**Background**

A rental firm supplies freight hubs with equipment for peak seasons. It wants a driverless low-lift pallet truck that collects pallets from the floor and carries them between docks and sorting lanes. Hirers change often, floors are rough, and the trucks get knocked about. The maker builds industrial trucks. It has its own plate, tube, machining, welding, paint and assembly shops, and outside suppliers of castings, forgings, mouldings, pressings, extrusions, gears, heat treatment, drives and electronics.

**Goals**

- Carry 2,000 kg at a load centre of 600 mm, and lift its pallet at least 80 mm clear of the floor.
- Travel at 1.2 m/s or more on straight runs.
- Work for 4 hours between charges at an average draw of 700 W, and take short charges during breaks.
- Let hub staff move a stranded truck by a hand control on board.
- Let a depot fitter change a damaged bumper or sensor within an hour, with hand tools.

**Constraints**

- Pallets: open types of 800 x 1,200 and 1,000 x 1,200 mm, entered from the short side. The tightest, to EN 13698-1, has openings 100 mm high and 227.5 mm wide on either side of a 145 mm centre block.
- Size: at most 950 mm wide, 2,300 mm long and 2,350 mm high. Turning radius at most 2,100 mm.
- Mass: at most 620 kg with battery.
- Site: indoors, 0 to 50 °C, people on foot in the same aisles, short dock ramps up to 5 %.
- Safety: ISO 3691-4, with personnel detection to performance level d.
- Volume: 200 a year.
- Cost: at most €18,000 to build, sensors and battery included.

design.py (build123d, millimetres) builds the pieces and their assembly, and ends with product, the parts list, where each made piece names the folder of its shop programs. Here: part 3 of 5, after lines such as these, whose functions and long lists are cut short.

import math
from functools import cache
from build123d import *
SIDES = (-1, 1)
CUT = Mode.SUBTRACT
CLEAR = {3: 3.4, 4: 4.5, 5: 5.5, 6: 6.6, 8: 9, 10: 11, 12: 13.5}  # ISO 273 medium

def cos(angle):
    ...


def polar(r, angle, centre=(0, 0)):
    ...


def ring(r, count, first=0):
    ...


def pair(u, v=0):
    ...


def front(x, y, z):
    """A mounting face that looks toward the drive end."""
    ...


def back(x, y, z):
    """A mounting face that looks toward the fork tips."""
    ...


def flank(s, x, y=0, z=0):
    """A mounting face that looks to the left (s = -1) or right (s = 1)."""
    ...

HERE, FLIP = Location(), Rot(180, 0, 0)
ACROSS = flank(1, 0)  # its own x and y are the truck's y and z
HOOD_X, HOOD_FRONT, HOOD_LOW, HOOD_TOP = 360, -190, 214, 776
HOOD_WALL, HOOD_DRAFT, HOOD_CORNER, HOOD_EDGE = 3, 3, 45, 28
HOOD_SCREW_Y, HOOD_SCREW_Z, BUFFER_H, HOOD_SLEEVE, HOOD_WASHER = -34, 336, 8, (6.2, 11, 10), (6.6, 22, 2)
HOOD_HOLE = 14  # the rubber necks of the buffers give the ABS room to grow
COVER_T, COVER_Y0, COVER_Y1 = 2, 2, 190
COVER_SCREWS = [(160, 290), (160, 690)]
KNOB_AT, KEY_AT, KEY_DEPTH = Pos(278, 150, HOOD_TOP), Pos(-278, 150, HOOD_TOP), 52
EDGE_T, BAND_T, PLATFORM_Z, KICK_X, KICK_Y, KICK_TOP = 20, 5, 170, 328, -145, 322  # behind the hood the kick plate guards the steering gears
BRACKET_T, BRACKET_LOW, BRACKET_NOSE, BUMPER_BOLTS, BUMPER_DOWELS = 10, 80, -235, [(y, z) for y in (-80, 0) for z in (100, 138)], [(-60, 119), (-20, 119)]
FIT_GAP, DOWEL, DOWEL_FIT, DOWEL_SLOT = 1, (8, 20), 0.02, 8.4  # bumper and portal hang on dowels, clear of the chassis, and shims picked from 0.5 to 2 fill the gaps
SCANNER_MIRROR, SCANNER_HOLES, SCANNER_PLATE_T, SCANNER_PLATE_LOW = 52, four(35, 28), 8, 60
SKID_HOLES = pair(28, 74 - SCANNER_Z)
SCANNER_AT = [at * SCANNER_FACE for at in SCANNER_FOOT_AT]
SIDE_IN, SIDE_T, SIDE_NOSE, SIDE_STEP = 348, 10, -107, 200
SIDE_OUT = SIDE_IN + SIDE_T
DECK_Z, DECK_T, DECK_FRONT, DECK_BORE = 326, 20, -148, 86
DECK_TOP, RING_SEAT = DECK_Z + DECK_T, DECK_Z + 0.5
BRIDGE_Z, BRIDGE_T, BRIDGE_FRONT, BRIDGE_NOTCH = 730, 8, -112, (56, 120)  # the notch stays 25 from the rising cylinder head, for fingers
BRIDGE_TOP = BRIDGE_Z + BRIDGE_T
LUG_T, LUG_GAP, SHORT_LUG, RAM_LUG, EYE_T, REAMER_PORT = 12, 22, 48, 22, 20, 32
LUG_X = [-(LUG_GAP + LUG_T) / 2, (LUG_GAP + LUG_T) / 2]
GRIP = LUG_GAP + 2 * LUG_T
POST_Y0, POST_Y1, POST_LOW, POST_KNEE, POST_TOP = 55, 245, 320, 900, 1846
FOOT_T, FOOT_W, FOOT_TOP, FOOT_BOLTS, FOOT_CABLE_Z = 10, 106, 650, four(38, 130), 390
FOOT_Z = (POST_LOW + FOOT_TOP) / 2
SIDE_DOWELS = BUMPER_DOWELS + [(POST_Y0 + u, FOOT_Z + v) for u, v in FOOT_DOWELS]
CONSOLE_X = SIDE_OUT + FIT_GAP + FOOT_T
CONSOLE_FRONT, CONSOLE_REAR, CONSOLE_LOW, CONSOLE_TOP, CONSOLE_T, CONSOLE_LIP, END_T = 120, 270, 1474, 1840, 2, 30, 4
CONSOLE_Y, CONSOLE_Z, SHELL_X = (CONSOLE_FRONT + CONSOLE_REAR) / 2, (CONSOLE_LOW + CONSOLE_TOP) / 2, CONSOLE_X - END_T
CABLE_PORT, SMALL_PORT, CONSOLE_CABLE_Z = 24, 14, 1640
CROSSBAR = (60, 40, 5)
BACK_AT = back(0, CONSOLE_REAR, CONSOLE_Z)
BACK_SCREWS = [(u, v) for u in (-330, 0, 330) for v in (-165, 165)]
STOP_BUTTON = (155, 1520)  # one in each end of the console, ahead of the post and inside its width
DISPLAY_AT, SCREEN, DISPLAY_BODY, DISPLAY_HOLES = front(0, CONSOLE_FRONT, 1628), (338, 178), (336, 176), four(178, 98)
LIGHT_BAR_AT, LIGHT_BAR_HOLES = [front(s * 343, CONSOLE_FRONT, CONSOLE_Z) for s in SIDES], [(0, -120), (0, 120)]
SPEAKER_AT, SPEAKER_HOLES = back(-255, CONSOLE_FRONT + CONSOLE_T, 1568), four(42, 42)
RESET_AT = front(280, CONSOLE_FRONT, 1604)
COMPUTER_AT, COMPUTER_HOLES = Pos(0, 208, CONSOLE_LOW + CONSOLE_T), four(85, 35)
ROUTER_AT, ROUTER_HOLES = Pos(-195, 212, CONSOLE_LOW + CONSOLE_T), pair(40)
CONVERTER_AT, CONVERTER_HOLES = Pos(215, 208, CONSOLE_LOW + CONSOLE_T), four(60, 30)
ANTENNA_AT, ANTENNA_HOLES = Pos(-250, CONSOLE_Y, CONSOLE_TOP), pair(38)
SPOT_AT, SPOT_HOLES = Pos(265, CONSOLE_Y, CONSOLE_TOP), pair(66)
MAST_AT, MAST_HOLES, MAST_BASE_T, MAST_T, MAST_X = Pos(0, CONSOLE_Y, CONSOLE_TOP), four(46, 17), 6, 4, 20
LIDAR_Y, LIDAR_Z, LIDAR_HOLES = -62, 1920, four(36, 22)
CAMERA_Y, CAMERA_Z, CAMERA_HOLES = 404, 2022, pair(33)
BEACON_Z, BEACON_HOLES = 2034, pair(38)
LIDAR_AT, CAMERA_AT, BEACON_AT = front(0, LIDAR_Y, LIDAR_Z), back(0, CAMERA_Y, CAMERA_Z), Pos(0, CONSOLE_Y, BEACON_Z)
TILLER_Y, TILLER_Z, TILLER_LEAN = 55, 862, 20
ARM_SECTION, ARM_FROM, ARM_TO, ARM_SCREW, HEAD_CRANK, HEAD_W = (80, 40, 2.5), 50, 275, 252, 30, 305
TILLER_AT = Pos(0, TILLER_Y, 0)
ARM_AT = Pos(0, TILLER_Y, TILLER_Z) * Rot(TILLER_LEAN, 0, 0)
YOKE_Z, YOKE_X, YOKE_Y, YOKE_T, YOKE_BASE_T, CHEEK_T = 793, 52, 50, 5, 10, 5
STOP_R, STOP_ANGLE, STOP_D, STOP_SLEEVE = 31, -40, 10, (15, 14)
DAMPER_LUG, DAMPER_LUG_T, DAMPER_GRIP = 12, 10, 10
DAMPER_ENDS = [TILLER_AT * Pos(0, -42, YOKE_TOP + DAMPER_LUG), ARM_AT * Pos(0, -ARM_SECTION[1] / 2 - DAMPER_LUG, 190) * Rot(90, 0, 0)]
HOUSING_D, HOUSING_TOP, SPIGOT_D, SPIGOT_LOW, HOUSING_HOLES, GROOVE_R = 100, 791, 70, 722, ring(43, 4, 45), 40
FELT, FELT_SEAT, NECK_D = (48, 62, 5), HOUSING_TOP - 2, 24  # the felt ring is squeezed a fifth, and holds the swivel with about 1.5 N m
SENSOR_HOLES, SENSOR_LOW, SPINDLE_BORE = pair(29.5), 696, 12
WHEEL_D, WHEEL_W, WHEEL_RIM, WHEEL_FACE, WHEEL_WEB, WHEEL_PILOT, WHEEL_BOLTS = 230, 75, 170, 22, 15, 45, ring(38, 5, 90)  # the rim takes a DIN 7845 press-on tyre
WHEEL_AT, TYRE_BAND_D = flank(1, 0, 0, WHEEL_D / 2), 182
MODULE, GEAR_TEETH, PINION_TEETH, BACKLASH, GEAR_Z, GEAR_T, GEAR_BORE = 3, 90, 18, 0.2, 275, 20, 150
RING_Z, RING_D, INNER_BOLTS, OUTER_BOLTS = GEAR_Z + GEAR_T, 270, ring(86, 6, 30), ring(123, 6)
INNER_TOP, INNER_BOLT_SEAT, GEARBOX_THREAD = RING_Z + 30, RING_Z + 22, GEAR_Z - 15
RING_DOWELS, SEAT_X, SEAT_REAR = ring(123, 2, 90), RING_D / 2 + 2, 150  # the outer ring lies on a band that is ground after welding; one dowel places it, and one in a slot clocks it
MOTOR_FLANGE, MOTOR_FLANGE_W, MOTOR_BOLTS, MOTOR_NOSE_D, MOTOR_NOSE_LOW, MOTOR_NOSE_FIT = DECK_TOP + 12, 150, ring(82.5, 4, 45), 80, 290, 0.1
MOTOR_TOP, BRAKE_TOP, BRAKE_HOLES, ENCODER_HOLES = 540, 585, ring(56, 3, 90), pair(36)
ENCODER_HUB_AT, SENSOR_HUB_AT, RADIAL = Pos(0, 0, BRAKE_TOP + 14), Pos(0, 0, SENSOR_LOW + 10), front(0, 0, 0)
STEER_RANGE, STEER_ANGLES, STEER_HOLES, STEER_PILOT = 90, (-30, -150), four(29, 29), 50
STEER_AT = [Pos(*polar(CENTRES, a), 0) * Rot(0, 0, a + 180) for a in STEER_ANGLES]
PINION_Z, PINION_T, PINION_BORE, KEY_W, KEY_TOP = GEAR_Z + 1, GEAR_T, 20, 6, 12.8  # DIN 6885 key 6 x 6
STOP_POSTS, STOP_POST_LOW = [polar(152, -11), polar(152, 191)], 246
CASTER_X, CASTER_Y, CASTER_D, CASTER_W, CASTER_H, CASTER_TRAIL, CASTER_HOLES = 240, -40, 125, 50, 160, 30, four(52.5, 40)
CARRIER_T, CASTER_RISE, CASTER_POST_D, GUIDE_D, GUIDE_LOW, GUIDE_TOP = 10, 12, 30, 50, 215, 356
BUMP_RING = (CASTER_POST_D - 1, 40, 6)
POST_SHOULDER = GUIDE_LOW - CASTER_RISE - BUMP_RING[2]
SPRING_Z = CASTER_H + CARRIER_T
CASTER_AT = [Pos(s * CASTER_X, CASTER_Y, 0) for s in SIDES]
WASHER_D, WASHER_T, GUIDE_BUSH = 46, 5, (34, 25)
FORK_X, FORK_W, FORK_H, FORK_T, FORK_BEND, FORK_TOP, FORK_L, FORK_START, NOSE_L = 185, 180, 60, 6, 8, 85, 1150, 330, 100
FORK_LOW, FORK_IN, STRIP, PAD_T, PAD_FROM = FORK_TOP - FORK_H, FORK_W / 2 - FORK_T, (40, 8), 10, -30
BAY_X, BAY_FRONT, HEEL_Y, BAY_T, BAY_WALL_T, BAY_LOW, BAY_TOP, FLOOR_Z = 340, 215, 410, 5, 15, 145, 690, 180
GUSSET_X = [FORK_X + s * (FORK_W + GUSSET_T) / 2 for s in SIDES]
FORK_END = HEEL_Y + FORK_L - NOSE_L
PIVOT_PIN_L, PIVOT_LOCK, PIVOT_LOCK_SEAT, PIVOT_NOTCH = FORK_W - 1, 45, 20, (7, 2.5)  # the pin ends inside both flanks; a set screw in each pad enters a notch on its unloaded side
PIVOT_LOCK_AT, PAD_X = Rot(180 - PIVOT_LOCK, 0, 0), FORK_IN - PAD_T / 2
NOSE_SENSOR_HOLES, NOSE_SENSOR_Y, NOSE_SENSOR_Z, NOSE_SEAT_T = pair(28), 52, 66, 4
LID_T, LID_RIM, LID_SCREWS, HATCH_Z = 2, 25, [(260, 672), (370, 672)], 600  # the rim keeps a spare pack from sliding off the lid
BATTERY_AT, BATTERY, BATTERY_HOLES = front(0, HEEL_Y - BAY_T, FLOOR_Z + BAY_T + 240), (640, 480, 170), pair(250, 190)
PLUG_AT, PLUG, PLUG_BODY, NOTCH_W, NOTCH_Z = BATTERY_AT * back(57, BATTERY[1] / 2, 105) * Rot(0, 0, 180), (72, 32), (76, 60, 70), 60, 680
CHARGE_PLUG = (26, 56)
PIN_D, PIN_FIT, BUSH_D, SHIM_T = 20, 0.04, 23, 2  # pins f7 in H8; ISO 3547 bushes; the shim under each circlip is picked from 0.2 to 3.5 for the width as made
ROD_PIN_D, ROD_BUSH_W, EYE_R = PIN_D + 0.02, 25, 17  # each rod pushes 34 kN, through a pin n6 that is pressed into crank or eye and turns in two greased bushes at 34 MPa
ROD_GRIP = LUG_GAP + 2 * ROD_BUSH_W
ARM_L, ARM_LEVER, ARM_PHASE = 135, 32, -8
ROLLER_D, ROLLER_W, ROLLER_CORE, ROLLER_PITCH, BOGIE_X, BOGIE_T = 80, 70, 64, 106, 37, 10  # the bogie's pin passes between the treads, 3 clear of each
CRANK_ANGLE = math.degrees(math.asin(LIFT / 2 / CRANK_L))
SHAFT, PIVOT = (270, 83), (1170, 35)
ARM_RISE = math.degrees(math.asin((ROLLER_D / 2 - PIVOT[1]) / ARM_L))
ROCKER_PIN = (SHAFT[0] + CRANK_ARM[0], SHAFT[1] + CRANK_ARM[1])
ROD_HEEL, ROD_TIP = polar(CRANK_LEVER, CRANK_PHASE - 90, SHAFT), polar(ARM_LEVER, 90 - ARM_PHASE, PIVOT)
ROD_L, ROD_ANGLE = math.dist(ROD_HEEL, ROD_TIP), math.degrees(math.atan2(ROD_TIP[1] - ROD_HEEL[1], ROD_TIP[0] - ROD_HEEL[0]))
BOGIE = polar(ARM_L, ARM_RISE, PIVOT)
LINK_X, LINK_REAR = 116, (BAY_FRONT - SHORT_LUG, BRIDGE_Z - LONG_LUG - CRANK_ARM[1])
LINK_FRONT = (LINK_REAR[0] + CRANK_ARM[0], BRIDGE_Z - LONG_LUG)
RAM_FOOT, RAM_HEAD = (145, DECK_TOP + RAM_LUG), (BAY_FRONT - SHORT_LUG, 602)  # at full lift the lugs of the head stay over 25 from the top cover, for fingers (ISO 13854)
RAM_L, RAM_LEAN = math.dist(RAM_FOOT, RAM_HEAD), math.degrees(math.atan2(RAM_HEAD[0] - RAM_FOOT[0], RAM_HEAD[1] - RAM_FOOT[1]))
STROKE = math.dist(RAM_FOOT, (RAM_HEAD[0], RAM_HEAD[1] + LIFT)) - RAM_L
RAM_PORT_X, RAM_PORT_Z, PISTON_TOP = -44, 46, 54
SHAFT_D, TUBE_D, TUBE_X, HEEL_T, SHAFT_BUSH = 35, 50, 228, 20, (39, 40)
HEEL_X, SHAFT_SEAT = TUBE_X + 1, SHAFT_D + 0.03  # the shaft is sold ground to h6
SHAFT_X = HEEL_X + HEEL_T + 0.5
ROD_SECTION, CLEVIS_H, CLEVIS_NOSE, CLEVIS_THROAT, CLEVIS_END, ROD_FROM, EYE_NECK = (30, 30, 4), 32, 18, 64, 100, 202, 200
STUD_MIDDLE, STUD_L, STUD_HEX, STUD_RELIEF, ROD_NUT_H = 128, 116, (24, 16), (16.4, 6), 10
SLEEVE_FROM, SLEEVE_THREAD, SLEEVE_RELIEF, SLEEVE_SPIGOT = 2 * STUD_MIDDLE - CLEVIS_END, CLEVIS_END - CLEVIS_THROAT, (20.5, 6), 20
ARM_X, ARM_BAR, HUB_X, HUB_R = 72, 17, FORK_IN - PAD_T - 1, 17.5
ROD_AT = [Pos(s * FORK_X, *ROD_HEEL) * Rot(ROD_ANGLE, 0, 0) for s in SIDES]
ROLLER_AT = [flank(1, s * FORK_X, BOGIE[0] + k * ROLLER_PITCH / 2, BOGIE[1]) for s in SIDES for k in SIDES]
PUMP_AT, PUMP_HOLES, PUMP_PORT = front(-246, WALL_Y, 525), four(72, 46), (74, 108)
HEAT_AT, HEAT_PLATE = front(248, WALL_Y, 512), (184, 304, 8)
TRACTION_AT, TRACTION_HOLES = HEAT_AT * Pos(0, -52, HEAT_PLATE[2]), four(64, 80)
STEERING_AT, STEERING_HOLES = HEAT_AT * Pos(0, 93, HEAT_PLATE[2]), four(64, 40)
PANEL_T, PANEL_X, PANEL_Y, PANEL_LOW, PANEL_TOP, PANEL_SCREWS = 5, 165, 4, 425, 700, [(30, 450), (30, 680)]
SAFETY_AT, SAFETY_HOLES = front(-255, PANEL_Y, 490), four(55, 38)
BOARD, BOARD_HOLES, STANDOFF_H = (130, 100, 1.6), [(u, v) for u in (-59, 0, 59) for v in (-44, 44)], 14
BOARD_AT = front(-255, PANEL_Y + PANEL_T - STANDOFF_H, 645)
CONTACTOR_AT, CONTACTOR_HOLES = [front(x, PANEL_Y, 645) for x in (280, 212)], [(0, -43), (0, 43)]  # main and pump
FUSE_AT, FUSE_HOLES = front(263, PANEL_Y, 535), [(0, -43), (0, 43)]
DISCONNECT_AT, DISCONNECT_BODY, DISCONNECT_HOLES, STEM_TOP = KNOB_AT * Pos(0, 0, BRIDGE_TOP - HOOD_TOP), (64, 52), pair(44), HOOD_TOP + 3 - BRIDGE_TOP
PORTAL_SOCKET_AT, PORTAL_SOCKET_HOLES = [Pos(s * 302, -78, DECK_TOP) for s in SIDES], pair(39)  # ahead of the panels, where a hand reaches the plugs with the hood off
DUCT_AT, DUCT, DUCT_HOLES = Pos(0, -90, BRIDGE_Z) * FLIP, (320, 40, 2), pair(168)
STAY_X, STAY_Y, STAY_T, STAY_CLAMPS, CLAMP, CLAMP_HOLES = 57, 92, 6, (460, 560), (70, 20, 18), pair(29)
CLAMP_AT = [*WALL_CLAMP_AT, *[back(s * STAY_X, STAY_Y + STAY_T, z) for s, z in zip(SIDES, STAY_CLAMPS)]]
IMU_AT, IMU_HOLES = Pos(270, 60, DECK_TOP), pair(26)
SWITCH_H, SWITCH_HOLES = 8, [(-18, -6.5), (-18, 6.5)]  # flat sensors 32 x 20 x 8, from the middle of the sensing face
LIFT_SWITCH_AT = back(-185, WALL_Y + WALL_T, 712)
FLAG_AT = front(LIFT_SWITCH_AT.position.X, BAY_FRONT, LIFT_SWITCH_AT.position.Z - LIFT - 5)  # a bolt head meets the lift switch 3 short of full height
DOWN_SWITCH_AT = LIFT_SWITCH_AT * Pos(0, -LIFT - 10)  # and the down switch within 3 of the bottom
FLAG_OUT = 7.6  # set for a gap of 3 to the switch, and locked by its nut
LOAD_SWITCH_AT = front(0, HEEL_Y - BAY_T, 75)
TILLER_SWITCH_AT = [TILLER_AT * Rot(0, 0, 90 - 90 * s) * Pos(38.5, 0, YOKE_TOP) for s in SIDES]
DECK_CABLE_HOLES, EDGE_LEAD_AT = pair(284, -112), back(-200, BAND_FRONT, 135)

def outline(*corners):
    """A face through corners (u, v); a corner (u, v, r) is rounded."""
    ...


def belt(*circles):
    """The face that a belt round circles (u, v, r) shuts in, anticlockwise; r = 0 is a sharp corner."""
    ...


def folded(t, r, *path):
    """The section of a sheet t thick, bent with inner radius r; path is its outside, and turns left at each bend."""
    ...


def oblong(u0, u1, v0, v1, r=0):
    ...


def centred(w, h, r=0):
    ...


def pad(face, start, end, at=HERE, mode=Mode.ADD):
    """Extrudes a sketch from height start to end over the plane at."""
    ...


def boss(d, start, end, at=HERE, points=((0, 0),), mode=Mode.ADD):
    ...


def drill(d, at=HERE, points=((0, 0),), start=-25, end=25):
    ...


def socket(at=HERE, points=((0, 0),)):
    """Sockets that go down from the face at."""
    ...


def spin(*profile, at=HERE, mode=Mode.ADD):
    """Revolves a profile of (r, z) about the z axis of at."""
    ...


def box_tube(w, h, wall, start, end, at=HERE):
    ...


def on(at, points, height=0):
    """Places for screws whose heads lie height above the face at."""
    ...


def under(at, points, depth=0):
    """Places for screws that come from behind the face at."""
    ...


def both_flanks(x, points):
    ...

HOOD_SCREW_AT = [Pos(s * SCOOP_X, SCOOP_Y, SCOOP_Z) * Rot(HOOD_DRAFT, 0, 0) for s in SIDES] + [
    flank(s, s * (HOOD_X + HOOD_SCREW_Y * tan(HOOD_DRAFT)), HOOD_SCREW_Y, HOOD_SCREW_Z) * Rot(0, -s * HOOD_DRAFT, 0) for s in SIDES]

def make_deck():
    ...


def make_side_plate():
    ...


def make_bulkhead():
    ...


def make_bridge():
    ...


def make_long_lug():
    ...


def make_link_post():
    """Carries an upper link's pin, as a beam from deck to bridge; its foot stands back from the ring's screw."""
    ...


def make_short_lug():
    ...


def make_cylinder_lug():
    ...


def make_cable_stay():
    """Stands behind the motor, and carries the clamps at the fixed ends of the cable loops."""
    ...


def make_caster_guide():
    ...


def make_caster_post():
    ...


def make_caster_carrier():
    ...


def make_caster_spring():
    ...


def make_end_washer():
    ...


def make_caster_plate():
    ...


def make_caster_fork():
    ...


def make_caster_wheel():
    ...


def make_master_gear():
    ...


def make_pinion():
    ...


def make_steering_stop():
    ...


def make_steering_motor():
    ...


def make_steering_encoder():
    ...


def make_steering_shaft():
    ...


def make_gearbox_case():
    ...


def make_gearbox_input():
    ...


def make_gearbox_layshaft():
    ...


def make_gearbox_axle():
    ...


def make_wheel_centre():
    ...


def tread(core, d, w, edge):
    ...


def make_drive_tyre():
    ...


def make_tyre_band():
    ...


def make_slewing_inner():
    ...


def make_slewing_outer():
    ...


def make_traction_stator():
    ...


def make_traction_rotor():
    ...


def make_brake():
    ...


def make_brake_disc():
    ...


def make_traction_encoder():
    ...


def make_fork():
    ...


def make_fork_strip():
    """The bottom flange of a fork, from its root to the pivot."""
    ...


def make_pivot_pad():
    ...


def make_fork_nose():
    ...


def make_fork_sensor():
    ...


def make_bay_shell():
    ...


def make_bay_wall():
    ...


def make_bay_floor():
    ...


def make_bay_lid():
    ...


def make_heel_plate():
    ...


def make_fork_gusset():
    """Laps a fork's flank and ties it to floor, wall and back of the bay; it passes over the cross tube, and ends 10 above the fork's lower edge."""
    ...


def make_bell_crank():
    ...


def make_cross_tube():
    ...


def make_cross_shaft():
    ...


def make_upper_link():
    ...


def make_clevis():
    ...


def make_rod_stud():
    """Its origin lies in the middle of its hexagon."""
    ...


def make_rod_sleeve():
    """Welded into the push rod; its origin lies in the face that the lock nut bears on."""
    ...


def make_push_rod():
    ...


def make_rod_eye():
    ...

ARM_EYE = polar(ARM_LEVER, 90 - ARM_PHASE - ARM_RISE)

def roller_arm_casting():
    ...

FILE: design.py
@cache
def make_roller_arm():
    with BuildPart() as arm:
        add(roller_arm_casting())
        drill(BUSH_D, ACROSS, [(0, 0), ARM_EYE], -HUB_X, HUB_X)
        drill(PIN_D, ACROSS, [(ARM_L, 0)], -HUB_X, HUB_X)
    return arm.part


@cache
def make_bogie_plate():
    with BuildPart() as plate:
        pad(belt((-ROLLER_PITCH / 2, 0, 19), (0, 0, 24), (ROLLER_PITCH / 2, 0, 19), (0, 0, 24)), -BOGIE_T / 2, BOGIE_T / 2, ACROSS)
        drill(BUSH_D, ACROSS)
        drill(PIN_D, ACROSS, pair(ROLLER_PITCH / 2))
    return plate.part


@cache
def make_roller_hub():
    w, seat = ROLLER_W / 2, 47 / 2 - 0.01  # two 6204 bearings, pressed in
    end = (21, w - 14.2), (seat, w - 14.2), (seat, w - 0.5), (seat + 0.5, w), (ROLLER_CORE / 2, w)
    with BuildPart() as hub:
        spin(*end, *[(u, -v) for u, v in end[::-1]])
    return hub.part


@cache
def make_roller_tread():
    return tread(ROLLER_CORE, ROLLER_D, ROLLER_W - 2, 4)


PIN_HEAD, PIN_END, GREASE_BORE, GREASE_HOLE, NIPPLE_THREAD, NIPPLE_WELL = 4, SHIM_T + 4.2, 6.8, 3, 8, (14, 3.5)
ROD_PIN_GRIP = ROD_GRIP + 0.4
# Each grease way: its mouth, and how deep below it the cross holes lie, in the middle of their bushes
ROD_PIN_WAYS = [(Pos(0, 0, PIN_HEAD), [PIN_HEAD + (ROD_PIN_GRIP + s * (LUG_GAP + ROD_BUSH_W)) / 2 for s in SIDES])]
PIVOT_PIN_WAYS = [(end * Pos(0, 0, PIVOT_PIN_L / 2 - NIPPLE_WELL[1]), [PIVOT_PIN_L / 2 - NIPPLE_WELL[1] - HUB_X + ROD_BUSH_W / 2]) for end in (HERE, FLIP)]
PIVOT_FLAT = PIN_D / 2 - PIVOT_NOTCH[1]


@cache
def make_pin(grip, d=PIN_D - PIN_FIT):
    """A headed pin with a DIN 471 groove; its origin lies under the head."""
    r, groove, tip = d / 2, -grip - SHIM_T - 0.4, -grip - PIN_END
    with BuildPart() as pin:
        spin((0, tip), (r - 0.8, tip), (r, tip + 0.8), (r, groove - 1.3), (9.5, groove - 1.3), (9.5, groove), (r, groove), (r, 0), (13, 0), (13, PIN_HEAD - 0.8), (12.2, PIN_HEAD), (0, PIN_HEAD))
    return pin.part


def greased(plain, ways):
    with BuildPart() as pin:
        add(plain)
        for mouth, depths in ways:
            drill(NIPPLE_THREAD, mouth, start=-8, end=0)
            drill(GREASE_BORE, mouth, start=-depths[-1] - GREASE_HOLE, end=0)
            for depth in depths:
                drill(GREASE_HOLE, mouth * Pos(0, 0, -depth) * RADIAL, start=0)
    return pin.part


@cache
def make_rod_pin():
    return greased(make_pin(ROD_PIN_GRIP, ROD_PIN_D), ROD_PIN_WAYS)


def pivot_pin_blank():
    """A plain pin; its origin lies in its middle."""
    r, end = (PIN_D - PIN_FIT) / 2, PIVOT_PIN_L / 2
    with BuildPart() as pin:
        spin((0, -end), (r - 0.8, -end), (r, 0.8 - end), (r, end - 0.8), (r - 0.8, end), (0, end))
    return pin.part


@cache
def make_pivot_pin():
    with BuildPart() as pin:
        add(greased(pivot_pin_blank(), PIVOT_PIN_WAYS))
        for mouth, _ in PIVOT_PIN_WAYS:
            drill(NIPPLE_WELL[0], mouth, start=0)
        for s in SIDES:
            pad(centred(PIN_D, PIVOT_NOTCH[0]), PIVOT_FLAT, PIN_D, front(0, 0, s * PAD_X), CUT)
    return pin.part


@cache
def make_ram_barrel():
    with BuildPart() as barrel:
        spin((0, 24), (30, 24, 3), (30, 170), (32, 172), (32, RAM_L - 36, 2), (17.53, RAM_L - 36), (17.53, PISTON_TOP + STROKE + 0.1), (25, PISTON_TOP + STROKE + 0.1), (25, 35.9), (0, 35.9))
        pad(belt((0, 0, 19), (19, 26, 0), (-19, 26, 0)), -EYE_T / 2, EYE_T / 2, ACROSS)
        drill(PIN_D + 0.02, ACROSS)
        boss(20, 28, 10 - RAM_PORT_X, flank(-1, 0, 0, RAM_PORT_Z))  # port G3/8 with an elbow
        boss(18, RAM_PORT_Z, RAM_PORT_Z + 20, points=[(RAM_PORT_X, 0)])
    return barrel.part


@cache
def make_ram_rod():
    with BuildPart() as rod:
        spin((0, 36), (24.97, 36), (24.97, PISTON_TOP), (17.5, PISTON_TOP), (17.5, RAM_L - 30), (0, RAM_L - 30))
        pad(belt((0, RAM_L, 19), (-14, RAM_L - 31, 0), (14, RAM_L - 31, 0)), -EYE_T / 2, EYE_T / 2, ACROSS)
        drill(PIN_D + 0.02, ACROSS, [(0, RAM_L)])
    return rod.part


# Hydraulics and electrics

@cache
def make_pump_unit():
    upright = Pos(0, 0, 60) * Rot(-90, 0, 0)
    with BuildPart() as unit:
        pad(centred(164, 116, 6), 0, 12)
        pad(centred(116, 60, 3), 0, 118)
        spin((0, -166), (54, -166, 12), (54, -38), (57, -38), (57, -30), (0, -30), at=upright)
        spin((0, 30), (57, 30), (57, 160), (52, 162), (52, 186, 8), (0, 186), at=upright)
        boss(34, 118, 158, points=[(18, 0)])
        boss(19, 58, PUMP_PORT[0] + 10, flank(1, 0, 0, PUMP_PORT[1]))  # port G3/8 with an elbow
        boss(18, 0, 30, back(PUMP_PORT[0], 0, PUMP_PORT[1]))
        boss(12, 186, 198, upright, [(22, -22), (22, 6)])
        drill(CLEAR[8], points=PUMP_HOLES)
    return unit.part


@cache
def make_heat_plate():
    with BuildPart() as plate:
        pad(centred(*HEAT_PLATE[:2], 8), 0, HEAT_PLATE[2])
        drill(CLEAR[6], HEAT_AT.inverse() * TRACTION_AT, TRACTION_HOLES)
        drill(CLEAR[6], HEAT_AT.inverse() * STEERING_AT, STEERING_HOLES)
    return plate.part


def cased(base, body, d, holes, studs=(), plug=None):
    """A bought unit: base (w, h, t) with screw holes, body (w, h, depth), terminal studs and a plug (u, v, w, h) on top."""
    with BuildPart() as unit:
        pad(centred(*base[:2], 5), 0, base[2])
        pad(centred(*body[:2], 5), 0, body[2])
        chamfer(unit.faces().sort_by(Axis.Z)[-1].edges(), 2)
        drill(CLEAR[d], points=holes)
        if studs:
            boss(12, body[2], body[2] + 10, points=studs)
        if plug:
            pad(centred(*plug[2:], 2), body[2], body[2] + 12, Pos(*plug[:2]))
    return unit.part


def boxed(body, d, holes):
    """A bought box (w, h, depth) with threads in its underside."""
    with BuildPart() as unit:
        pad(centred(*body[:2], 5), 0, body[2])
        drill(d, points=holes, start=0, end=10)
    return unit.part


PHASE_STUDS, SUPPLY_STUDS = [(u, -55) for u in (-32, 0, 32)], pair(30, 55)


@cache
def make_traction_controller():
    return cased((146, 180, 9), (110, 176, 56), 6, TRACTION_HOLES, PHASE_STUDS + SUPPLY_STUDS, (0, 0, 60, 24))


@cache
def make_steering_controller():
    return cased((146, 100, 9), (110, 96, 40), 6, STEERING_HOLES, pair(35, -28), (0, 14, 56, 20))


@cache
def make_safety_controller():
    return cased((126, 96, 4), (90, 100, 90), 4, SAFETY_HOLES, plug=(0, 0, 76, 70))


@cache
def make_contactor():
    return cased((40, 100, 4), (62, 70, 62), 5, CONTACTOR_HOLES, pair(17, 12), (0, -19, 14, 12))


@cache
def make_fuse_block():
    return cased((90, 100, 4), (106, 72, 62), 5, FUSE_HOLES, [(u, v) for u in (-34, 0, 34) for v in (-24, 24)], (0, 0, 76, 16))


@cache
def make_disconnect():
    """Hangs through the bridge by its flange; its stem comes up through the top cover."""
    with BuildPart() as switch:
        pad(centred(*DISCONNECT_BODY, 5), -40, 24)
        pad(centred(104, 24, 5), 0, 4)
        boss(14, 24, STEM_TOP)
        boss(8, STEM_TOP, STEM_TOP + 10)
        boss(12, 0, 14, front(0, -DISCONNECT_BODY[1] / 2, -25), pair(19))
        drill(CLEAR[5], points=DISCONNECT_HOLES)
        socket(Pos(0, 0, -40) * FLIP)
    return switch.part


@cache
def make_disconnect_knob():
    with BuildPart() as knob:
        spin((0, 0), (10, 0), (10, 23), (20, 25), (20, 37, 8), (0, 39))
        drill(8, start=0, end=13)
    return knob.part


@cache
def make_portal_socket():
    with BuildPart() as block:
        add(cased((90, 30, 4), (64, 30, 54), 4, PORTAL_SOCKET_HOLES))
        socket(back(0, 15, FOOT_CABLE_Z - DECK_TOP), [(u, 0) for u in (-20, 0, 20)])
    return block.part


@cache
def make_cable_duct():
    length, side, wall = DUCT
    with BuildPart() as duct:  # with its lid on
        box_tube(side, side, wall, -length / 2, length / 2, flank(1, 0, 0, side / 2))
        pad(centred(length + 32, side - 8, 3), 0, wall)
        with BuildSketch(front(0, 0, side / 2)):
            with GridLocations(16, 0, 19, 1):
                Rectangle(10, side - 10)
        extrude(amount=side, mode=CUT)
        drill(CLEAR[4], points=DUCT_HOLES)
    return duct.part


@cache
def make_cable_clamp():
    w, h, t = CLAMP
    with BuildPart() as clamp:
        pad(centred(w, h, 3), 0, t)
        pad(centred(50, t - 4, 4), -h, h, front(0, 0, t / 2), CUT)
        drill(CLEAR[5], points=CLAMP_HOLES)
    return clamp.part


@cache
def make_inertial_unit():
    return cased((64, 36, 4), (40, 40, 24), 4, IMU_HOLES)


@cache
def make_flat_switch():
    with BuildPart() as switch:
        pad(oblong(-24, 8, -10, 10, 2), 0, SWITCH_H)
        drill(CLEAR[3], points=SWITCH_HOLES)
    return switch.part


@cache
def make_computer():
    with BuildPart() as computer:
        add(boxed((200, 100, 66), 4, COMPUTER_HOLES))
        with BuildSketch(Plane.XY.offset(54)):
            with GridLocations(14, 0, 13, 1):
                Rectangle(8, 100)
        extrude(amount=12, mode=CUT)
    return computer.part


@cache
def make_router():
    return boxed((110, 80, 36), 4, ROUTER_HOLES)


@cache
def make_converter():
    return boxed((150, 90, 38), 4, CONVERTER_HOLES)


@cache
def make_speaker():
    with BuildPart() as speaker:
        pad(centred(98, 98, 8), 0, 9)
        spin((0, 8), (44, 8), (22, 30), (22, 40), (0, 40))
        spin((0, 0), (41, 0), (14, 18), (0, 18), mode=CUT)
        drill(4, points=SPEAKER_HOLES)
    return speaker.part


@cache
def make_safety_scanner():
    with BuildPart() as scanner:
        add(boxed((100, 88, 100), 5, SCANNER_HOLES))
        socket(FLIP)
    return scanner.part


@cache
def make_scanner_window():
    with BuildPart() as window:
        spin((0, 44), (40, 44), (34, 76), (36, 76), (36, 81, 3), (0, 81), at=Pos(0, 0, SCANNER_MIRROR) * Rot(90, 0, 0))
    return window.part


def keyed(w, h):
    """The section of a plug that goes in one way only."""
    return outline((-w / 2, -h / 2, 2), (w / 2, -h / 2, 2), (w / 2, h / 2 - 8), (w / 2 - 8, h / 2), (-w / 2, h / 2, 2))


@cache
def make_battery():
    with BuildPart() as battery:
        pad(centred(*BATTERY[:2], 3), 0, BATTERY[2])
        pad(keyed(*PLUG), -22, 0, BATTERY_AT.inverse() * PLUG_AT, CUT)
        for s in SIDES:
            pad(centred(110, 40, 8), 65, 105, Pos(s * 200, BATTERY[1] / 2), CUT)
        drill(8, points=BATTERY_HOLES, start=0, end=14)
        pad(keyed(*CHARGE_PLUG), -22, 0, BATTERY_AT.inverse() * flank(1, BATTERY[0] / 2, (BAY_FRONT + HEEL_Y) / 2, HATCH_Z) * Rot(0, 0, 90), CUT)  # charging socket, behind the slot in the bay
    return battery.part


@cache
def make_battery_plug():
    with BuildPart() as plug:
        pad(keyed(PLUG[0] - 0.1, PLUG[1] - 0.1), -22, 0)
        pad(centred(*PLUG_BODY[:2], 5), 0, PLUG_BODY[2])
        pad(folded(8, 6, (PLUG_BODY[0] / 2, PLUG_BODY[2]), (PLUG_BODY[0] / 2, PLUG_BODY[2] + 34), (-PLUG_BODY[0] / 2, PLUG_BODY[2] + 34), (-PLUG_BODY[0] / 2, PLUG_BODY[2])), -9, 9, front(0, 0, 0))  # handle
    return plug.part


def panel(s):
    """An angle that stands off the side plate; its flange is notched for the tip of a post screw."""
    path = [(s * PANEL_X, PANEL_Y), (s * SIDE_IN, PANEL_Y), (s * SIDE_IN, PANEL_Y + 36)]
    pad(folded(PANEL_T, PANEL_T, *path[::s]), PANEL_LOW, PANEL_TOP)
    pad(centred(32, 24, 3), -50, 5, front(s * SIDE_IN, PANEL_Y, FOOT_Z + FOOT_BOLTS[-1][1]), CUT)
    drill(CLEAR[6], flank(1, s * SIDE_IN), PANEL_SCREWS)


@cache
def make_control_panel():
    with BuildPart() as control:
        panel(-1)
        drill(4, SAFETY_AT, SAFETY_HOLES)
        drill(4.2, BOARD_AT, BOARD_HOLES)  # M3 self-clinching standoffs
    return control.part


@cache
def make_power_panel():
    with BuildPart() as power:
        panel(1)
        for at in CONTACTOR_AT:
            drill(5, at, CONTACTOR_HOLES)
        drill(5, FUSE_AT, FUSE_HOLES)
    return power.part


@cache
def make_io_board():
    with BuildPart() as board:
        pad(centred(*BOARD[:2], 3), 0, BOARD[2])
        drill(3.2, points=BOARD_HOLES)
    return board.part


# Standard parts

HEADS = {"ISO4762": {3: (5.5, 3), 4: (7, 4), 5: (8.5, 5), 6: (10, 6), 8: (13, 8), 10: (16, 10), 12: (18, 12)},
         "ISO7380": {4: (7.6, 2.2), 5: (9.5, 2.75), 6: (10.5, 3.3), 8: (14, 4.4)}, "ISO4017": {10: (16, 6.4)}}


@cache
def make_screw(size):
    norm, thread = size.split()
    d, length = map(float, thread.lstrip("M").split("x"))
    with BuildPart() as screw:
        boss(d, -length, 0)
        if norm == "ISO4026":
            pad(hexagon(d / 2), -d / 2, 0, mode=CUT)
        elif norm == "ISO4017":
            across, high = HEADS[norm][d]
            pad(hexagon(across), 0, high)
        else:
            across, high = HEADS[norm][d]
            spin((0, 0), (across / 2, 0), (across / 2, high, high * (0.1 if norm == "ISO4762" else 0.8)), (0, high))
            pad(hexagon(0.7 * d), high / 2, high, mode=CUT)
    return screw.part


def hexagon(across):
    return outline(*ring(across / 2 / cos(30), 6))


@cache
def make_nut(d, across, high):
    with BuildPart() as nut:
        pad(hexagon(across), 0, high)
        drill(d)
    return nut.part


@cache
def make_sensor_hub(bore, d, high):
    """The hollow shaft of an encoder, tapped for its set screw."""
    with BuildPart() as hub:
        boss(d, -high / 2, high / 2)
        drill(bore)
        drill(4, RADIAL, start=0)
    return hub.part


@cache
def make_ring(bore, d, high):
    """A bush, washer, shim, spacer or ring of a bearing, standing on z = 0."""
    with BuildPart() as part:
        boss(d, 0, high)
        drill(bore, start=0, end=high)
    return part.part


@cache
def make_flanged_bush():
    with BuildPart() as bush:
        spin((PIN_D / 2 + 0.01, -CHEEK_T), (BUSH_D / 2, -CHEEK_T), (BUSH_D / 2, 0), (15, 0), (15, 1.5), (PIN_D / 2 + 0.01, 1.5))
    return bush.part


@cache
def make_circlip(groove, t=1.2):
    with BuildPart() as clip:
        with BuildSketch():
            with Locations((-0.6, 0)):
                Circle(groove / 2 + 2)
            with Locations(*[(groove / 2 + 1.8, s * 3) for s in SIDES]):
                Circle(2.6)
                Circle(1, mode=CUT)
            Circle(groove / 2, mode=CUT)
            Rectangle(groove, 1.2, align=(Align.MIN, Align.CENTER), mode=CUT)
        extrude(amount=t)
    return clip.part


@cache
def make_grommet(d, length):
    with BuildPart() as grommet:
        spin((d / 2 - 1.4, -length), (d / 2 - 0.4, -length), (d / 2 + 0.4, 1 - length), (d / 2 + 0.4, 0), (d / 2 + 3, 0), (d / 2 + 3, 2, 1), (d / 2 - 1.4, 2, 1))
    return grommet.part


@cache
def make_hood_buffer():
    """Its neck is pressed into the hood, so that it comes on and off with it."""
    bore, neck, r = HOOD_SLEEVE[1] / 2, HOOD_HOLE / 2 + 0.3, HOOD_WASHER[1] / 2
    with BuildPart() as buffer:
        spin((bore, -HOOD_WALL - BUFFER_H), (r, -HOOD_WALL - BUFFER_H, 2), (r, -HOOD_WALL), (neck, -HOOD_WALL), (neck, -0.8), (neck - 0.8, 0), (bore, 0))
    return buffer.part


@cache
def make_dowel():
    r, length = DOWEL[0] / 2, DOWEL[1]
    with BuildPart() as dowel:
        spin((0, 0), (r - 0.8, 0), (r, 0.8), (r, length - 0.8), (r - 0.8, length), (0, length))
    return dowel.part


@cache
def make_grease_nipple():
    with BuildPart() as nipple:
        boss(NIPPLE_THREAD, -6, 0)
        pad(hexagon(9), 0, 3)
        spin((0, 0.5), (3, 3), (0, 3), mode=CUT)
    return nipple.part


@cache
def make_shoulder_screw():
    """Its origin lies under the shoulder."""
    with BuildPart() as screw:
        spin((0, -11), (3, -11), (3, 0), (3.99, 0), (3.99, DAMPER_GRIP), (6.5, DAMPER_GRIP), (6.5, DAMPER_GRIP + 5.5, 0.6), (0, DAMPER_GRIP + 5.5))
        pad(hexagon(4), DAMPER_GRIP + 2, DAMPER_GRIP + 5.5, mode=CUT)
    return screw.part


@cache
def make_cover_buffer():
    with BuildPart() as buffer:
        spin((0, -BRIDGE_T), (4, -BRIDGE_T), (4, 0), (15, 0), (15, 8), (8, 36, 5), (0, 36))
    return buffer.part


@cache
def make_clinch_nut():
    with BuildPart() as nut:
        spin((2.5, -0.9), (3.2, -0.9), (3.2, 0), (4.35, 0), (4.35, 2), (2.5, 2))
    return nut.part


# Where the copies stand

HAND = ("left", "right")
AXLE_GRIP, BOGIE_GRIP = 2 * (BOGIE_X + BOGIE_T), 2 * ARM_X
CRANK_AT = [Pos(s * FORK_X, *SHAFT) for s in SIDES]
ARM_PIVOT_AT = [Pos(s * FORK_X, *PIVOT) * Rot(ARM_RISE, 0, 0) for s in SIDES]
LINK_AT = [Pos(s * LINK_X, *LINK_FRONT) * Rot(-CRANK_ANGLE, 0, 0) for s in SIDES]
NOSE_AT = [Pos(s * FORK_X, FORK_END, 0) for s in SIDES]
FORK_SENSOR_AT = [at * Pos(0, NOSE_SENSOR_Y, NOSE_SENSOR_Z) for at in NOSE_AT]
FOOT_AT = [flank(s, s * (SIDE_OUT + FIT_GAP), POST_Y0, FOOT_Z) for s in SIDES]

DOWEL_AT = both_flanks(SIDE_IN, SIDE_DOWELS) + under(HERE, RING_DOWELS, -RING_SEAT - DOWEL[1] / 2)
DAMPER_SCREW_AT = [at * flank(1, -DAMPER_GRIP / 2) for at in DAMPER_ENDS]
SHAFT_END_AT = [flank(s, s * SHAFT_X, *SHAFT) for s in SIDES]
POST_TOP_AT = [at * Pos(0, 0, GUIDE_TOP) for at in CASTER_AT]
STOP_BUTTON_AT = both_flanks(CONSOLE_X, [STOP_BUTTON])
PIVOT_PIN_AT = [flank(1, s * FORK_X, *PIVOT) * Rot(0, 0, -PIVOT_LOCK) for s in SIDES]
PAD_AT = [Pos(s * FORK_X + k * PAD_X, *PIVOT) for s in SIDES for k in SIDES]
SWITCH_AT = [*TILLER_SWITCH_AT, LIFT_SWITCH_AT, DOWN_SWITCH_AT, LOAD_SWITCH_AT]
STOP_PIN_AT = flank(1, YOKE_X, *polar(STOP_R, STOP_ANGLE, (TILLER_Y, TILLER_Z)))
WALL_LUG = Rot(90, 0, 0)


def pins(grip, x, point, head, *bodies):
    """Pins through a point of the linkage, one for each body, with their heads outward (1) or inward (-1)."""
    return [(flank(s * head, s * (x + head * grip / 2), *point), grip, body) for s, body in zip(SIDES[-len(bodies):], bodies)]


def sided(name):
    return [f"{hand} {name}" for hand in HAND]


PINS = {"Link pin": [*pins(GRIP, FORK_X, ROCKER_PIN, 1, "chassis", "chassis"), *pins(GRIP, LINK_X, LINK_FRONT, -1, "chassis", "chassis"), *pins(GRIP, LINK_X, LINK_REAR, 1, "lift frame", "lift frame"),
                     *pins(GRIP, 0, RAM_FOOT, 1, "chassis"), *pins(GRIP, 0, RAM_HEAD, 1, "lift frame")],
        "Rod pin": [*pins(ROD_PIN_GRIP, FORK_X, ROD_HEEL, -1, "rocker", "rocker"), *pins(ROD_PIN_GRIP, FORK_X, ROD_TIP, 1, *sided("rod"))],
        "Axle pin": [(at * Pos(0, 0, AXLE_GRIP / 2), AXLE_GRIP, sided("bogie")[k // 2]) for k, at in enumerate(ROLLER_AT)],
        "Tiller pin": pins(2 * YOKE_X, 0, (TILLER_Y, TILLER_Z), 1, "tiller yoke"),
        "Bogie pin": pins(BOGIE_GRIP, FORK_X, BOGIE, 1, *sided("roller arm"))}
PIN_OF = {f"{name}-{k + 1}": pin for name, some in PINS.items() for k, pin in enumerate(some)}
CLIP_OF = {name: (f"Pin shim-{k + 1}", f"Circlip-{k + 1}") for k, name in enumerate(PIN_OF)}
NIPPLES = [(f"{name}-{k}", at * mouth) for name, places, ways in (("Rod pin", [at for at, _, _ in PINS["Rod pin"]], ROD_PIN_WAYS), ("Pivot pin", PIVOT_PIN_AT, PIVOT_PIN_WAYS)) for k, at in enumerate(places, 1) for mouth, _ in ways]
BUSH_AT = [flank(1, s * x - EYE_T / 2, *p) for x, p in ((FORK_X, ROCKER_PIN), (LINK_X, LINK_FRONT), (LINK_X, LINK_REAR)) for s in SIDES]
ROD_BUSH_AT = [flank(k, s * FORK_X + k * (x - ROD_BUSH_W), *p) for s in SIDES for x, p in ((ROD_GRIP / 2, ROD_HEEL), (ROD_GRIP / 2, ROD_TIP), (HUB_X, PIVOT)) for k in SIDES]
ROLLER_END_AT = [at * turn * Pos(0, 0, ROLLER_W / 2 - 0.2) for at in ROLLER_AT for turn in (FLIP, HERE)]
TILLER_BEARING_AT = [TILLER_AT * Pos(0, 0, z) for z in (SPIGOT_LOW, FELT_SEAT - 12)]
CROSSBAR_LOW = Pos(0, 0, -CONSOLE_T - CROSSBAR[1]) * FLIP
GROMMETS = {"Long grommet": (CABLE_PORT, DECK_T, [*[(flank(-s, s * (SIDE_OUT + FIT_GAP), POST_Y0, FOOT_CABLE_Z), f"Post foot-{n}") for n, s in enumerate(SIDES, 1)], *[(Pos(*p, DECK_TOP), "Deck-1") for p in DECK_CABLE_HOLES],
                                                  (MAST_AT * Pos(0, 0, MAST_BASE_T), "Mast base-1")]),
            "Grommet": (CABLE_PORT, 8, [*[(flank(-s, s * SHELL_X, POST_Y1, CONSOLE_CABLE_Z), f"Console end-{n}") for n, s in enumerate(SIDES, 1)], (MAST_AT * CROSSBAR_LOW, "Crossbar-1")]),
            "Small grommet": (SMALL_PORT, BAND_T, [(ANTENNA_AT * CROSSBAR_LOW, "Crossbar-1"), (SPOT_AT * CROSSBAR_LOW, "Crossbar-1"), (EDGE_LEAD_AT * Pos(0, 0, BAND_T), "Bumper band-1")])}
PANEL_NUT_AT = [at * Pos(0, 0, -t) * FLIP for at, t in ((KEY_AT, COVER_T), (RESET_AT, CONSOLE_T), *[(at, END_T) for at in STOP_BUTTON_AT])]


def several(how, ats, points, height):
    return [place for at in ats for place in how(at, points, height)]


SCREWS = {
    "Hood screw": ("ISO7380 M6x20", several(on, HOOD_SCREW_AT, [(0, 0)], HOOD_WASHER[2])),
    "Cover screw": ("ISO7380 M6x12", both_flanks(HOOD_X, COVER_SCREWS)),
    "Lid screw": ("ISO7380 M5x8", both_flanks(BAY_X + LID_T, LID_SCREWS)),
    "Bumper bolt": ("ISO4017 M10x20", both_flanks(SIDE_OUT + FIT_GAP + BRACKET_T, BUMPER_BOLTS)),
    "Post screw": ("ISO4762 M10x20", several(on, FOOT_AT, FOOT_BOLTS, FOOT_T)),
    "Scanner screw": ("ISO4762 M5x16", several(under, SCANNER_AT, SCANNER_HOLES, SCANNER_PLATE_T)),
    "Skid screw with thread lock": ("ISO4762 M8x16", several(under, SCANNER_AT, SKID_HOLES, 2 * SCANNER_PLATE_T)),
    "Back screw": ("ISO7380 M5x8", on(BACK_AT, BACK_SCREWS, CONSOLE_T)),
    "Display screw": ("ISO7380 M4x8", under(DISPLAY_AT, DISPLAY_HOLES, CONSOLE_T) + several(under, LIGHT_BAR_AT, LIGHT_BAR_HOLES, CONSOLE_T)),
    "Console screw": ("ISO7380 M4x8", [p for at, points in ((SPEAKER_AT, SPEAKER_HOLES), (COMPUTER_AT, COMPUTER_HOLES), (ROUTER_AT, ROUTER_HOLES), (CONVERTER_AT, CONVERTER_HOLES)) for p in under(at, points, CONSOLE_T)]),
    "Mast screw": ("ISO4762 M5x14", on(MAST_AT, MAST_HOLES, MAST_BASE_T)),
    "Lamp screw": ("ISO4762 M5x12", on(ANTENNA_AT, ANTENNA_HOLES, 5) + on(SPOT_AT, SPOT_HOLES, 5)),
    "Sensor screw": ("ISO4762 M5x12", [p for at, points in ((LIDAR_AT, LIDAR_HOLES), (CAMERA_AT, CAMERA_HOLES), (BEACON_AT, BEACON_HOLES)) for p in under(at, points, MAST_T)]),
    "Housing screw": ("ISO4762 M6x20", under(TILLER_AT * Pos(0, 0, BRIDGE_TOP), HOUSING_HOLES, BRIDGE_T)),
    "Angle sensor screw": ("ISO4762 M4x35", under(TILLER_AT * Pos(0, 0, SENSOR_LOW), SENSOR_HOLES)),
    "Swivel stop screw with thread lock": ("ISO4762 M6x10", under(TILLER_AT * Pos(0, 0, YOKE_Z), [(0, GROOVE_R)])),
    "Head screw": ("ISO7380 M6x12", [ARM_AT * at for at in both_flanks(ARM_SECTION[0] / 2, [(0, ARM_SCREW)])]),
    "Switch screw": ("ISO4762 M3x12", several(on, SWITCH_AT, SWITCH_HOLES, SWITCH_H)),
    "Flag bolt": ("ISO4017 M10x20", on(FLAG_AT, [(0, 0)], FLAG_OUT)),
    "Caster bolt with thread lock": ("ISO4017 M10x16", several(under, [at * Pos(0, 0, CASTER_H) for at in CASTER_AT], CASTER_HOLES, 6)),
    "End screw with thread lock": ("ISO4762 M10x20", several(on, POST_TOP_AT + SHAFT_END_AT, [(0, 0)], WASHER_T)),
    "Wheel bolt with thread lock": ("ISO4762 M12x30", under(WHEEL_AT * Pos(0, 0, WHEEL_FACE), WHEEL_BOLTS, WHEEL_WEB)),
    "Gearbox screw with thread lock": ("ISO4762 M8x55", on(HERE, INNER_BOLTS, INNER_BOLT_SEAT)),
    "Motor screw with thread lock": ("ISO4762 M10x25", on(HERE, MOTOR_BOLTS, MOTOR_FLANGE)),
    "Ring screw with thread lock": ("ISO4762 M8x40", on(HERE, OUTER_BOLTS, DECK_TOP)),
    "Brake screw with thread lock": ("ISO4762 M6x55", on(HERE, BRAKE_HOLES, BRAKE_TOP)),
    "Encoder screw": ("ISO4762 M4x10", on(HERE, ENCODER_HOLES, BRAKE_TOP + 4)),
    "Set screw with thread lock": ("ISO4026 M4x4", [ENCODER_HUB_AT * RADIAL * Pos(0, 0, 9), TILLER_AT * SENSOR_HUB_AT * RADIAL * Pos(0, 0, 13.99)]),
    "Steering screw with thread lock": ("ISO4762 M8x25", several(on, STEER_AT, STEER_HOLES, DECK_TOP + 10)),
    "Pinion screw with thread lock": ("ISO4762 M8x20", several(under, [at * Pos(0, 0, PINION_Z) for at in STEER_AT], [(0, 0)], 3)),
    "Stop screw with thread lock": ("ISO4762 M10x35", on(HERE, STOP_POSTS, DECK_TOP)),
    "Pump screw": ("ISO4762 M8x20", on(PUMP_AT, PUMP_HOLES, 12)),
    "Controller screw": ("ISO4762 M6x25", on(TRACTION_AT, TRACTION_HOLES, 9) + on(STEERING_AT, STEERING_HOLES, 9)),
    "Panel screw": ("ISO4762 M6x12", [at * FLIP for at in both_flanks(SIDE_IN - PANEL_T, PANEL_SCREWS)]),
    "Contactor screw": ("ISO4762 M5x10", several(on, CONTACTOR_AT, CONTACTOR_HOLES, 4) + on(FUSE_AT, FUSE_HOLES, 4) + on(DISCONNECT_AT, DISCONNECT_HOLES, 4)),
    "Module screw": ("ISO4762 M4x10", on(SAFETY_AT, SAFETY_HOLES, 4) + on(IMU_AT, IMU_HOLES, 4) + several(on, PORTAL_SOCKET_AT, PORTAL_SOCKET_HOLES, 4) + on(DUCT_AT, DUCT_HOLES, DUCT[2])),
    "Clamp screw": ("ISO4762 M5x25", several(on, CLAMP_AT, CLAMP_HOLES, CLAMP[2])),
    "Board screw": ("ISO4762 M3x8", on(BOARD_AT, BOARD_HOLES, BOARD[2])),
    "Battery screw": ("ISO7380 M8x16", under(BATTERY_AT, BATTERY_HOLES, BAY_T)),
    "Pivot screw with thread lock": ("ISO4026 M5x12", [at * PIVOT_LOCK_AT * Pos(0, 0, PIVOT_FLAT + 12) for at in PAD_AT]),
    "Tip sensor screw": ("ISO4762 M4x10", several(on, FORK_SENSOR_AT, NOSE_SENSOR_HOLES, NOSE_SEAT_T)),
}


def screws(name):
    return [at * make_screw(SCREWS[name][0]) for at in SCREWS[name][1]]


def grommets(name):
    d, length, seats = GROMMETS[name]
    return [at * make_grommet(d, length) for at, _ in seats]


if __name__ == "__main__":
    assembly = Compound(children=[
        HERE * make_deck(),  # Deck-1
        HERE * make_bulkhead(),  # Bulkhead-1
        HERE * make_bridge(),  # Bridge-1
        *[Pos(s * (SIDE_IN + SIDE_T / 2), 0, 0) * make_side_plate() for s in SIDES],  # Side plate
        *[Pos(s * FORK_X + d, *ROCKER_PIN) * make_long_lug() for s in SIDES for d in LUG_X],  # Long lug
        *[Pos(s * LINK_X + d, 0, 0) * make_link_post() for s in SIDES for d in LUG_X],  # Link post
        *[Pos(d, *RAM_FOOT) * make_cylinder_lug() for d in LUG_X],  # Cylinder lug
        *[Pos(s * STAY_X, STAY_Y + STAY_T / 2, 0) * Rot(0, 0, 90 - 90 * s) * make_cable_stay() for s in SIDES],  # Cable stay
        *[at * make_dowel() for at in DOWEL_AT],  # Dowel
        *[Pos(x + d, *p) * WALL_LUG * make_short_lug() for x, p in ((-LINK_X, LINK_REAR), (0, RAM_HEAD), (LINK_X, LINK_REAR)) for d in LUG_X],  # Short lug
        *[at * make_caster_guide() for at in CASTER_AT],  # Caster guide
        *[at * Pos(0, 0, z) * make_ring(CASTER_POST_D, *GUIDE_BUSH) for at in CASTER_AT for z in (GUIDE_LOW, GUIDE_TOP - GUIDE_BUSH[1])],  # Guide bush
        *[at * make_caster_post() for at in CASTER_AT],  # Caster post
        *[at * Rot(0, 0, 90 - 90 * s) * make_caster_carrier() for at, s in zip(CASTER_AT, SIDES)],  # Caster carrier
        *[at * Pos(0, 0, SPRING_Z) * make_caster_spring() for at in CASTER_AT],  # Caster spring
        *[at * Pos(0, 0, POST_SHOULDER) * make_ring(*BUMP_RING) for at in CASTER_AT],  # Bump ring
        *[at * make_end_washer() for at in POST_TOP_AT + SHAFT_END_AT],  # End washer
        *[at * make_caster_plate() for at in CASTER_AT],  # Caster plate
        *[at * make_caster_fork() for at in CASTER_AT],  # Caster fork
        *[at * flank(1, 0, CASTER_TRAIL, CASTER_D / 2) * make_caster_wheel() for at in CASTER_AT],  # Caster wheel
        HERE * make_gearbox_case(),  # Gearbox case-1
        HERE * make_gearbox_input(),  # Gearbox input pinion-1
        HERE * make_gearbox_layshaft(),  # Gearbox layshaft-1
        HERE * make_gearbox_axle(),  # Gearbox axle-1
        WHEEL_AT * make_wheel_centre(),  # Drive wheel centre-1
        WHEEL_AT * make_drive_tyre(),  # Drive tyre-1
        WHEEL_AT * make_tyre_band(),  # Drive tyre band-1
        Pos(0, 0, GEAR_Z) * make_master_gear(),  # Master gear-1
        HERE * make_slewing_inner(),  # Slewing inner ring-1
        HERE * make_slewing_outer(),  # Slewing outer ring-1
        HERE * make_traction_stator(),  # Traction motor stator-1
        HERE * make_traction_rotor(),  # Traction motor rotor-1
        HERE * make_brake(),  # Brake-1
        HERE * make_brake_disc(),  # Brake disc-1
        HERE * make_traction_encoder(),  # Traction encoder-1
        ENCODER_HUB_AT * make_sensor_hub(10.02, 20, 22),  # Traction encoder hub-1
        STEER_AT[0] * make_steering_motor(),  # Steering gearmotor-1
        STEER_AT[0] * make_steering_shaft(),  # Steering gearmotor shaft-1
        STEER_AT[1] * make_steering_encoder(),  # Steering encoder-1
        STEER_AT[1] * make_steering_shaft(),  # Steering encoder shaft-1
        *[at * Pos(0, 0, PINION_Z) * make_pinion() for at in STEER_AT],  # Steering pinion
        *[at * Pos(0, 0, PINION_Z - 3) * make_ring(9, 28, 3) for at in STEER_AT],  # Pinion washer
        *[Pos(*p, STOP_POST_LOW) * make_steering_stop() for p in STOP_POSTS],  # Steering stop
        *[Pos(s * FORK_X, 0, 0) * make_fork() for s in SIDES],  # Fork
        *[at * make_fork_nose() for at in NOSE_AT],  # Fork nose
        *[Pos(s * FORK_X + k * (FORK_IN - STRIP[0] / 2), 0, 0) * make_fork_strip() for s in SIDES for k in SIDES],  # Fork strip
        *[at * make_pivot_pad() for at in PAD_AT],  # Pivot pad
        *[at * make_fork_sensor() for at in FORK_SENSOR_AT],  # Fork-tip sensor
        HERE * make_bay_shell(),  # Bay shell-1
        HERE * make_bay_wall(),  # Bay wall-1
        HERE * make_bay_floor(),  # Bay floor-1
        HERE * make_bay_lid(),  # Bay lid-1
        *[Pos(s * (HEEL_X + HEEL_T / 2), 0, 0) * make_heel_plate() for s in SIDES],  # Heel plate
        *[Pos(s * x, 0, 0) * make_fork_gusset() for s in SIDES for x in GUSSET_X],  # Fork gusset
        *[at * make_bell_crank() for at in CRANK_AT],  # Bell crank
        flank(1, 0, *SHAFT) * make_cross_tube(),  # Cross tube-1
        flank(1, 0, *SHAFT) * make_cross_shaft(),  # Cross shaft-1
        *[flank(s, s * (TUBE_X - SHAFT_BUSH[1]), *SHAFT) * make_ring(SHAFT_D + 0.06, *SHAFT_BUSH) for s in SIDES],  # Shaft bush
        *[at * make_upper_link() for at in LINK_AT],  # Upper link
        *[at * make_clevis() for at in ROD_AT],  # Clevis
        *[at * back(0, STUD_MIDDLE, 0) * make_rod_stud() for at in ROD_AT],  # Rod stud
        *[at * back(0, CLEVIS_END, 0) * make_nut(20, 30, ROD_NUT_H) for at in ROD_AT],  # Rod lock nut
        *[at * front(0, SLEEVE_FROM, 0) * make_nut(20, 30, ROD_NUT_H) for at in ROD_AT],  # Left-hand lock nut
        *[at * back(0, SLEEVE_FROM, 0) * make_rod_sleeve() for at in ROD_AT],  # Rod sleeve
        *[at * back(0, 0, 0) * make_push_rod() for at in ROD_AT],  # Push rod
        *[at * Pos(0, ROD_L, 0) * make_rod_eye() for at in ROD_AT],  # Rod eye
        *[at * make_roller_arm() for at in ARM_PIVOT_AT],  # Roller arm
        *[Pos(s * FORK_X + k * (BOGIE_X + BOGIE_T / 2), *BOGIE) * make_bogie_plate() for s in SIDES for k in SIDES],  # Bogie plate
        *[flank(k, s * FORK_X + k * BOGIE_X, *BOGIE) * make_ring(PIN_D + 0.02, BUSH_D, BOGIE_T) for s in SIDES for k in SIDES],  # Bogie bush
        *[at * make_roller_hub() for at in ROLLER_AT],  # Roller hub
        *[at * make_roller_tread() for at in ROLLER_AT],  # Roller tread
        *[at * Pos(0, 0, -14) * make_ring(PIN_D, 28.6, 14) for at in ROLLER_END_AT],  # Roller bearing inner
        *[at * Pos(0, 0, -14) * make_ring(28.8, 47, 14) for at in ROLLER_END_AT],  # Roller bearing outer
        *[at * make_ring(PIN_D + 0.1, 28, 2) for at in ROLLER_END_AT],  # Roller shim
        *[at * make_ring(PIN_D + 0.02, BUSH_D, EYE_T) for at in BUSH_AT],  # Bush
        *[at * make_ring(PIN_D + 0.06, BUSH_D, ROD_BUSH_W) for at in ROD_BUSH_AT],  # Rod bush
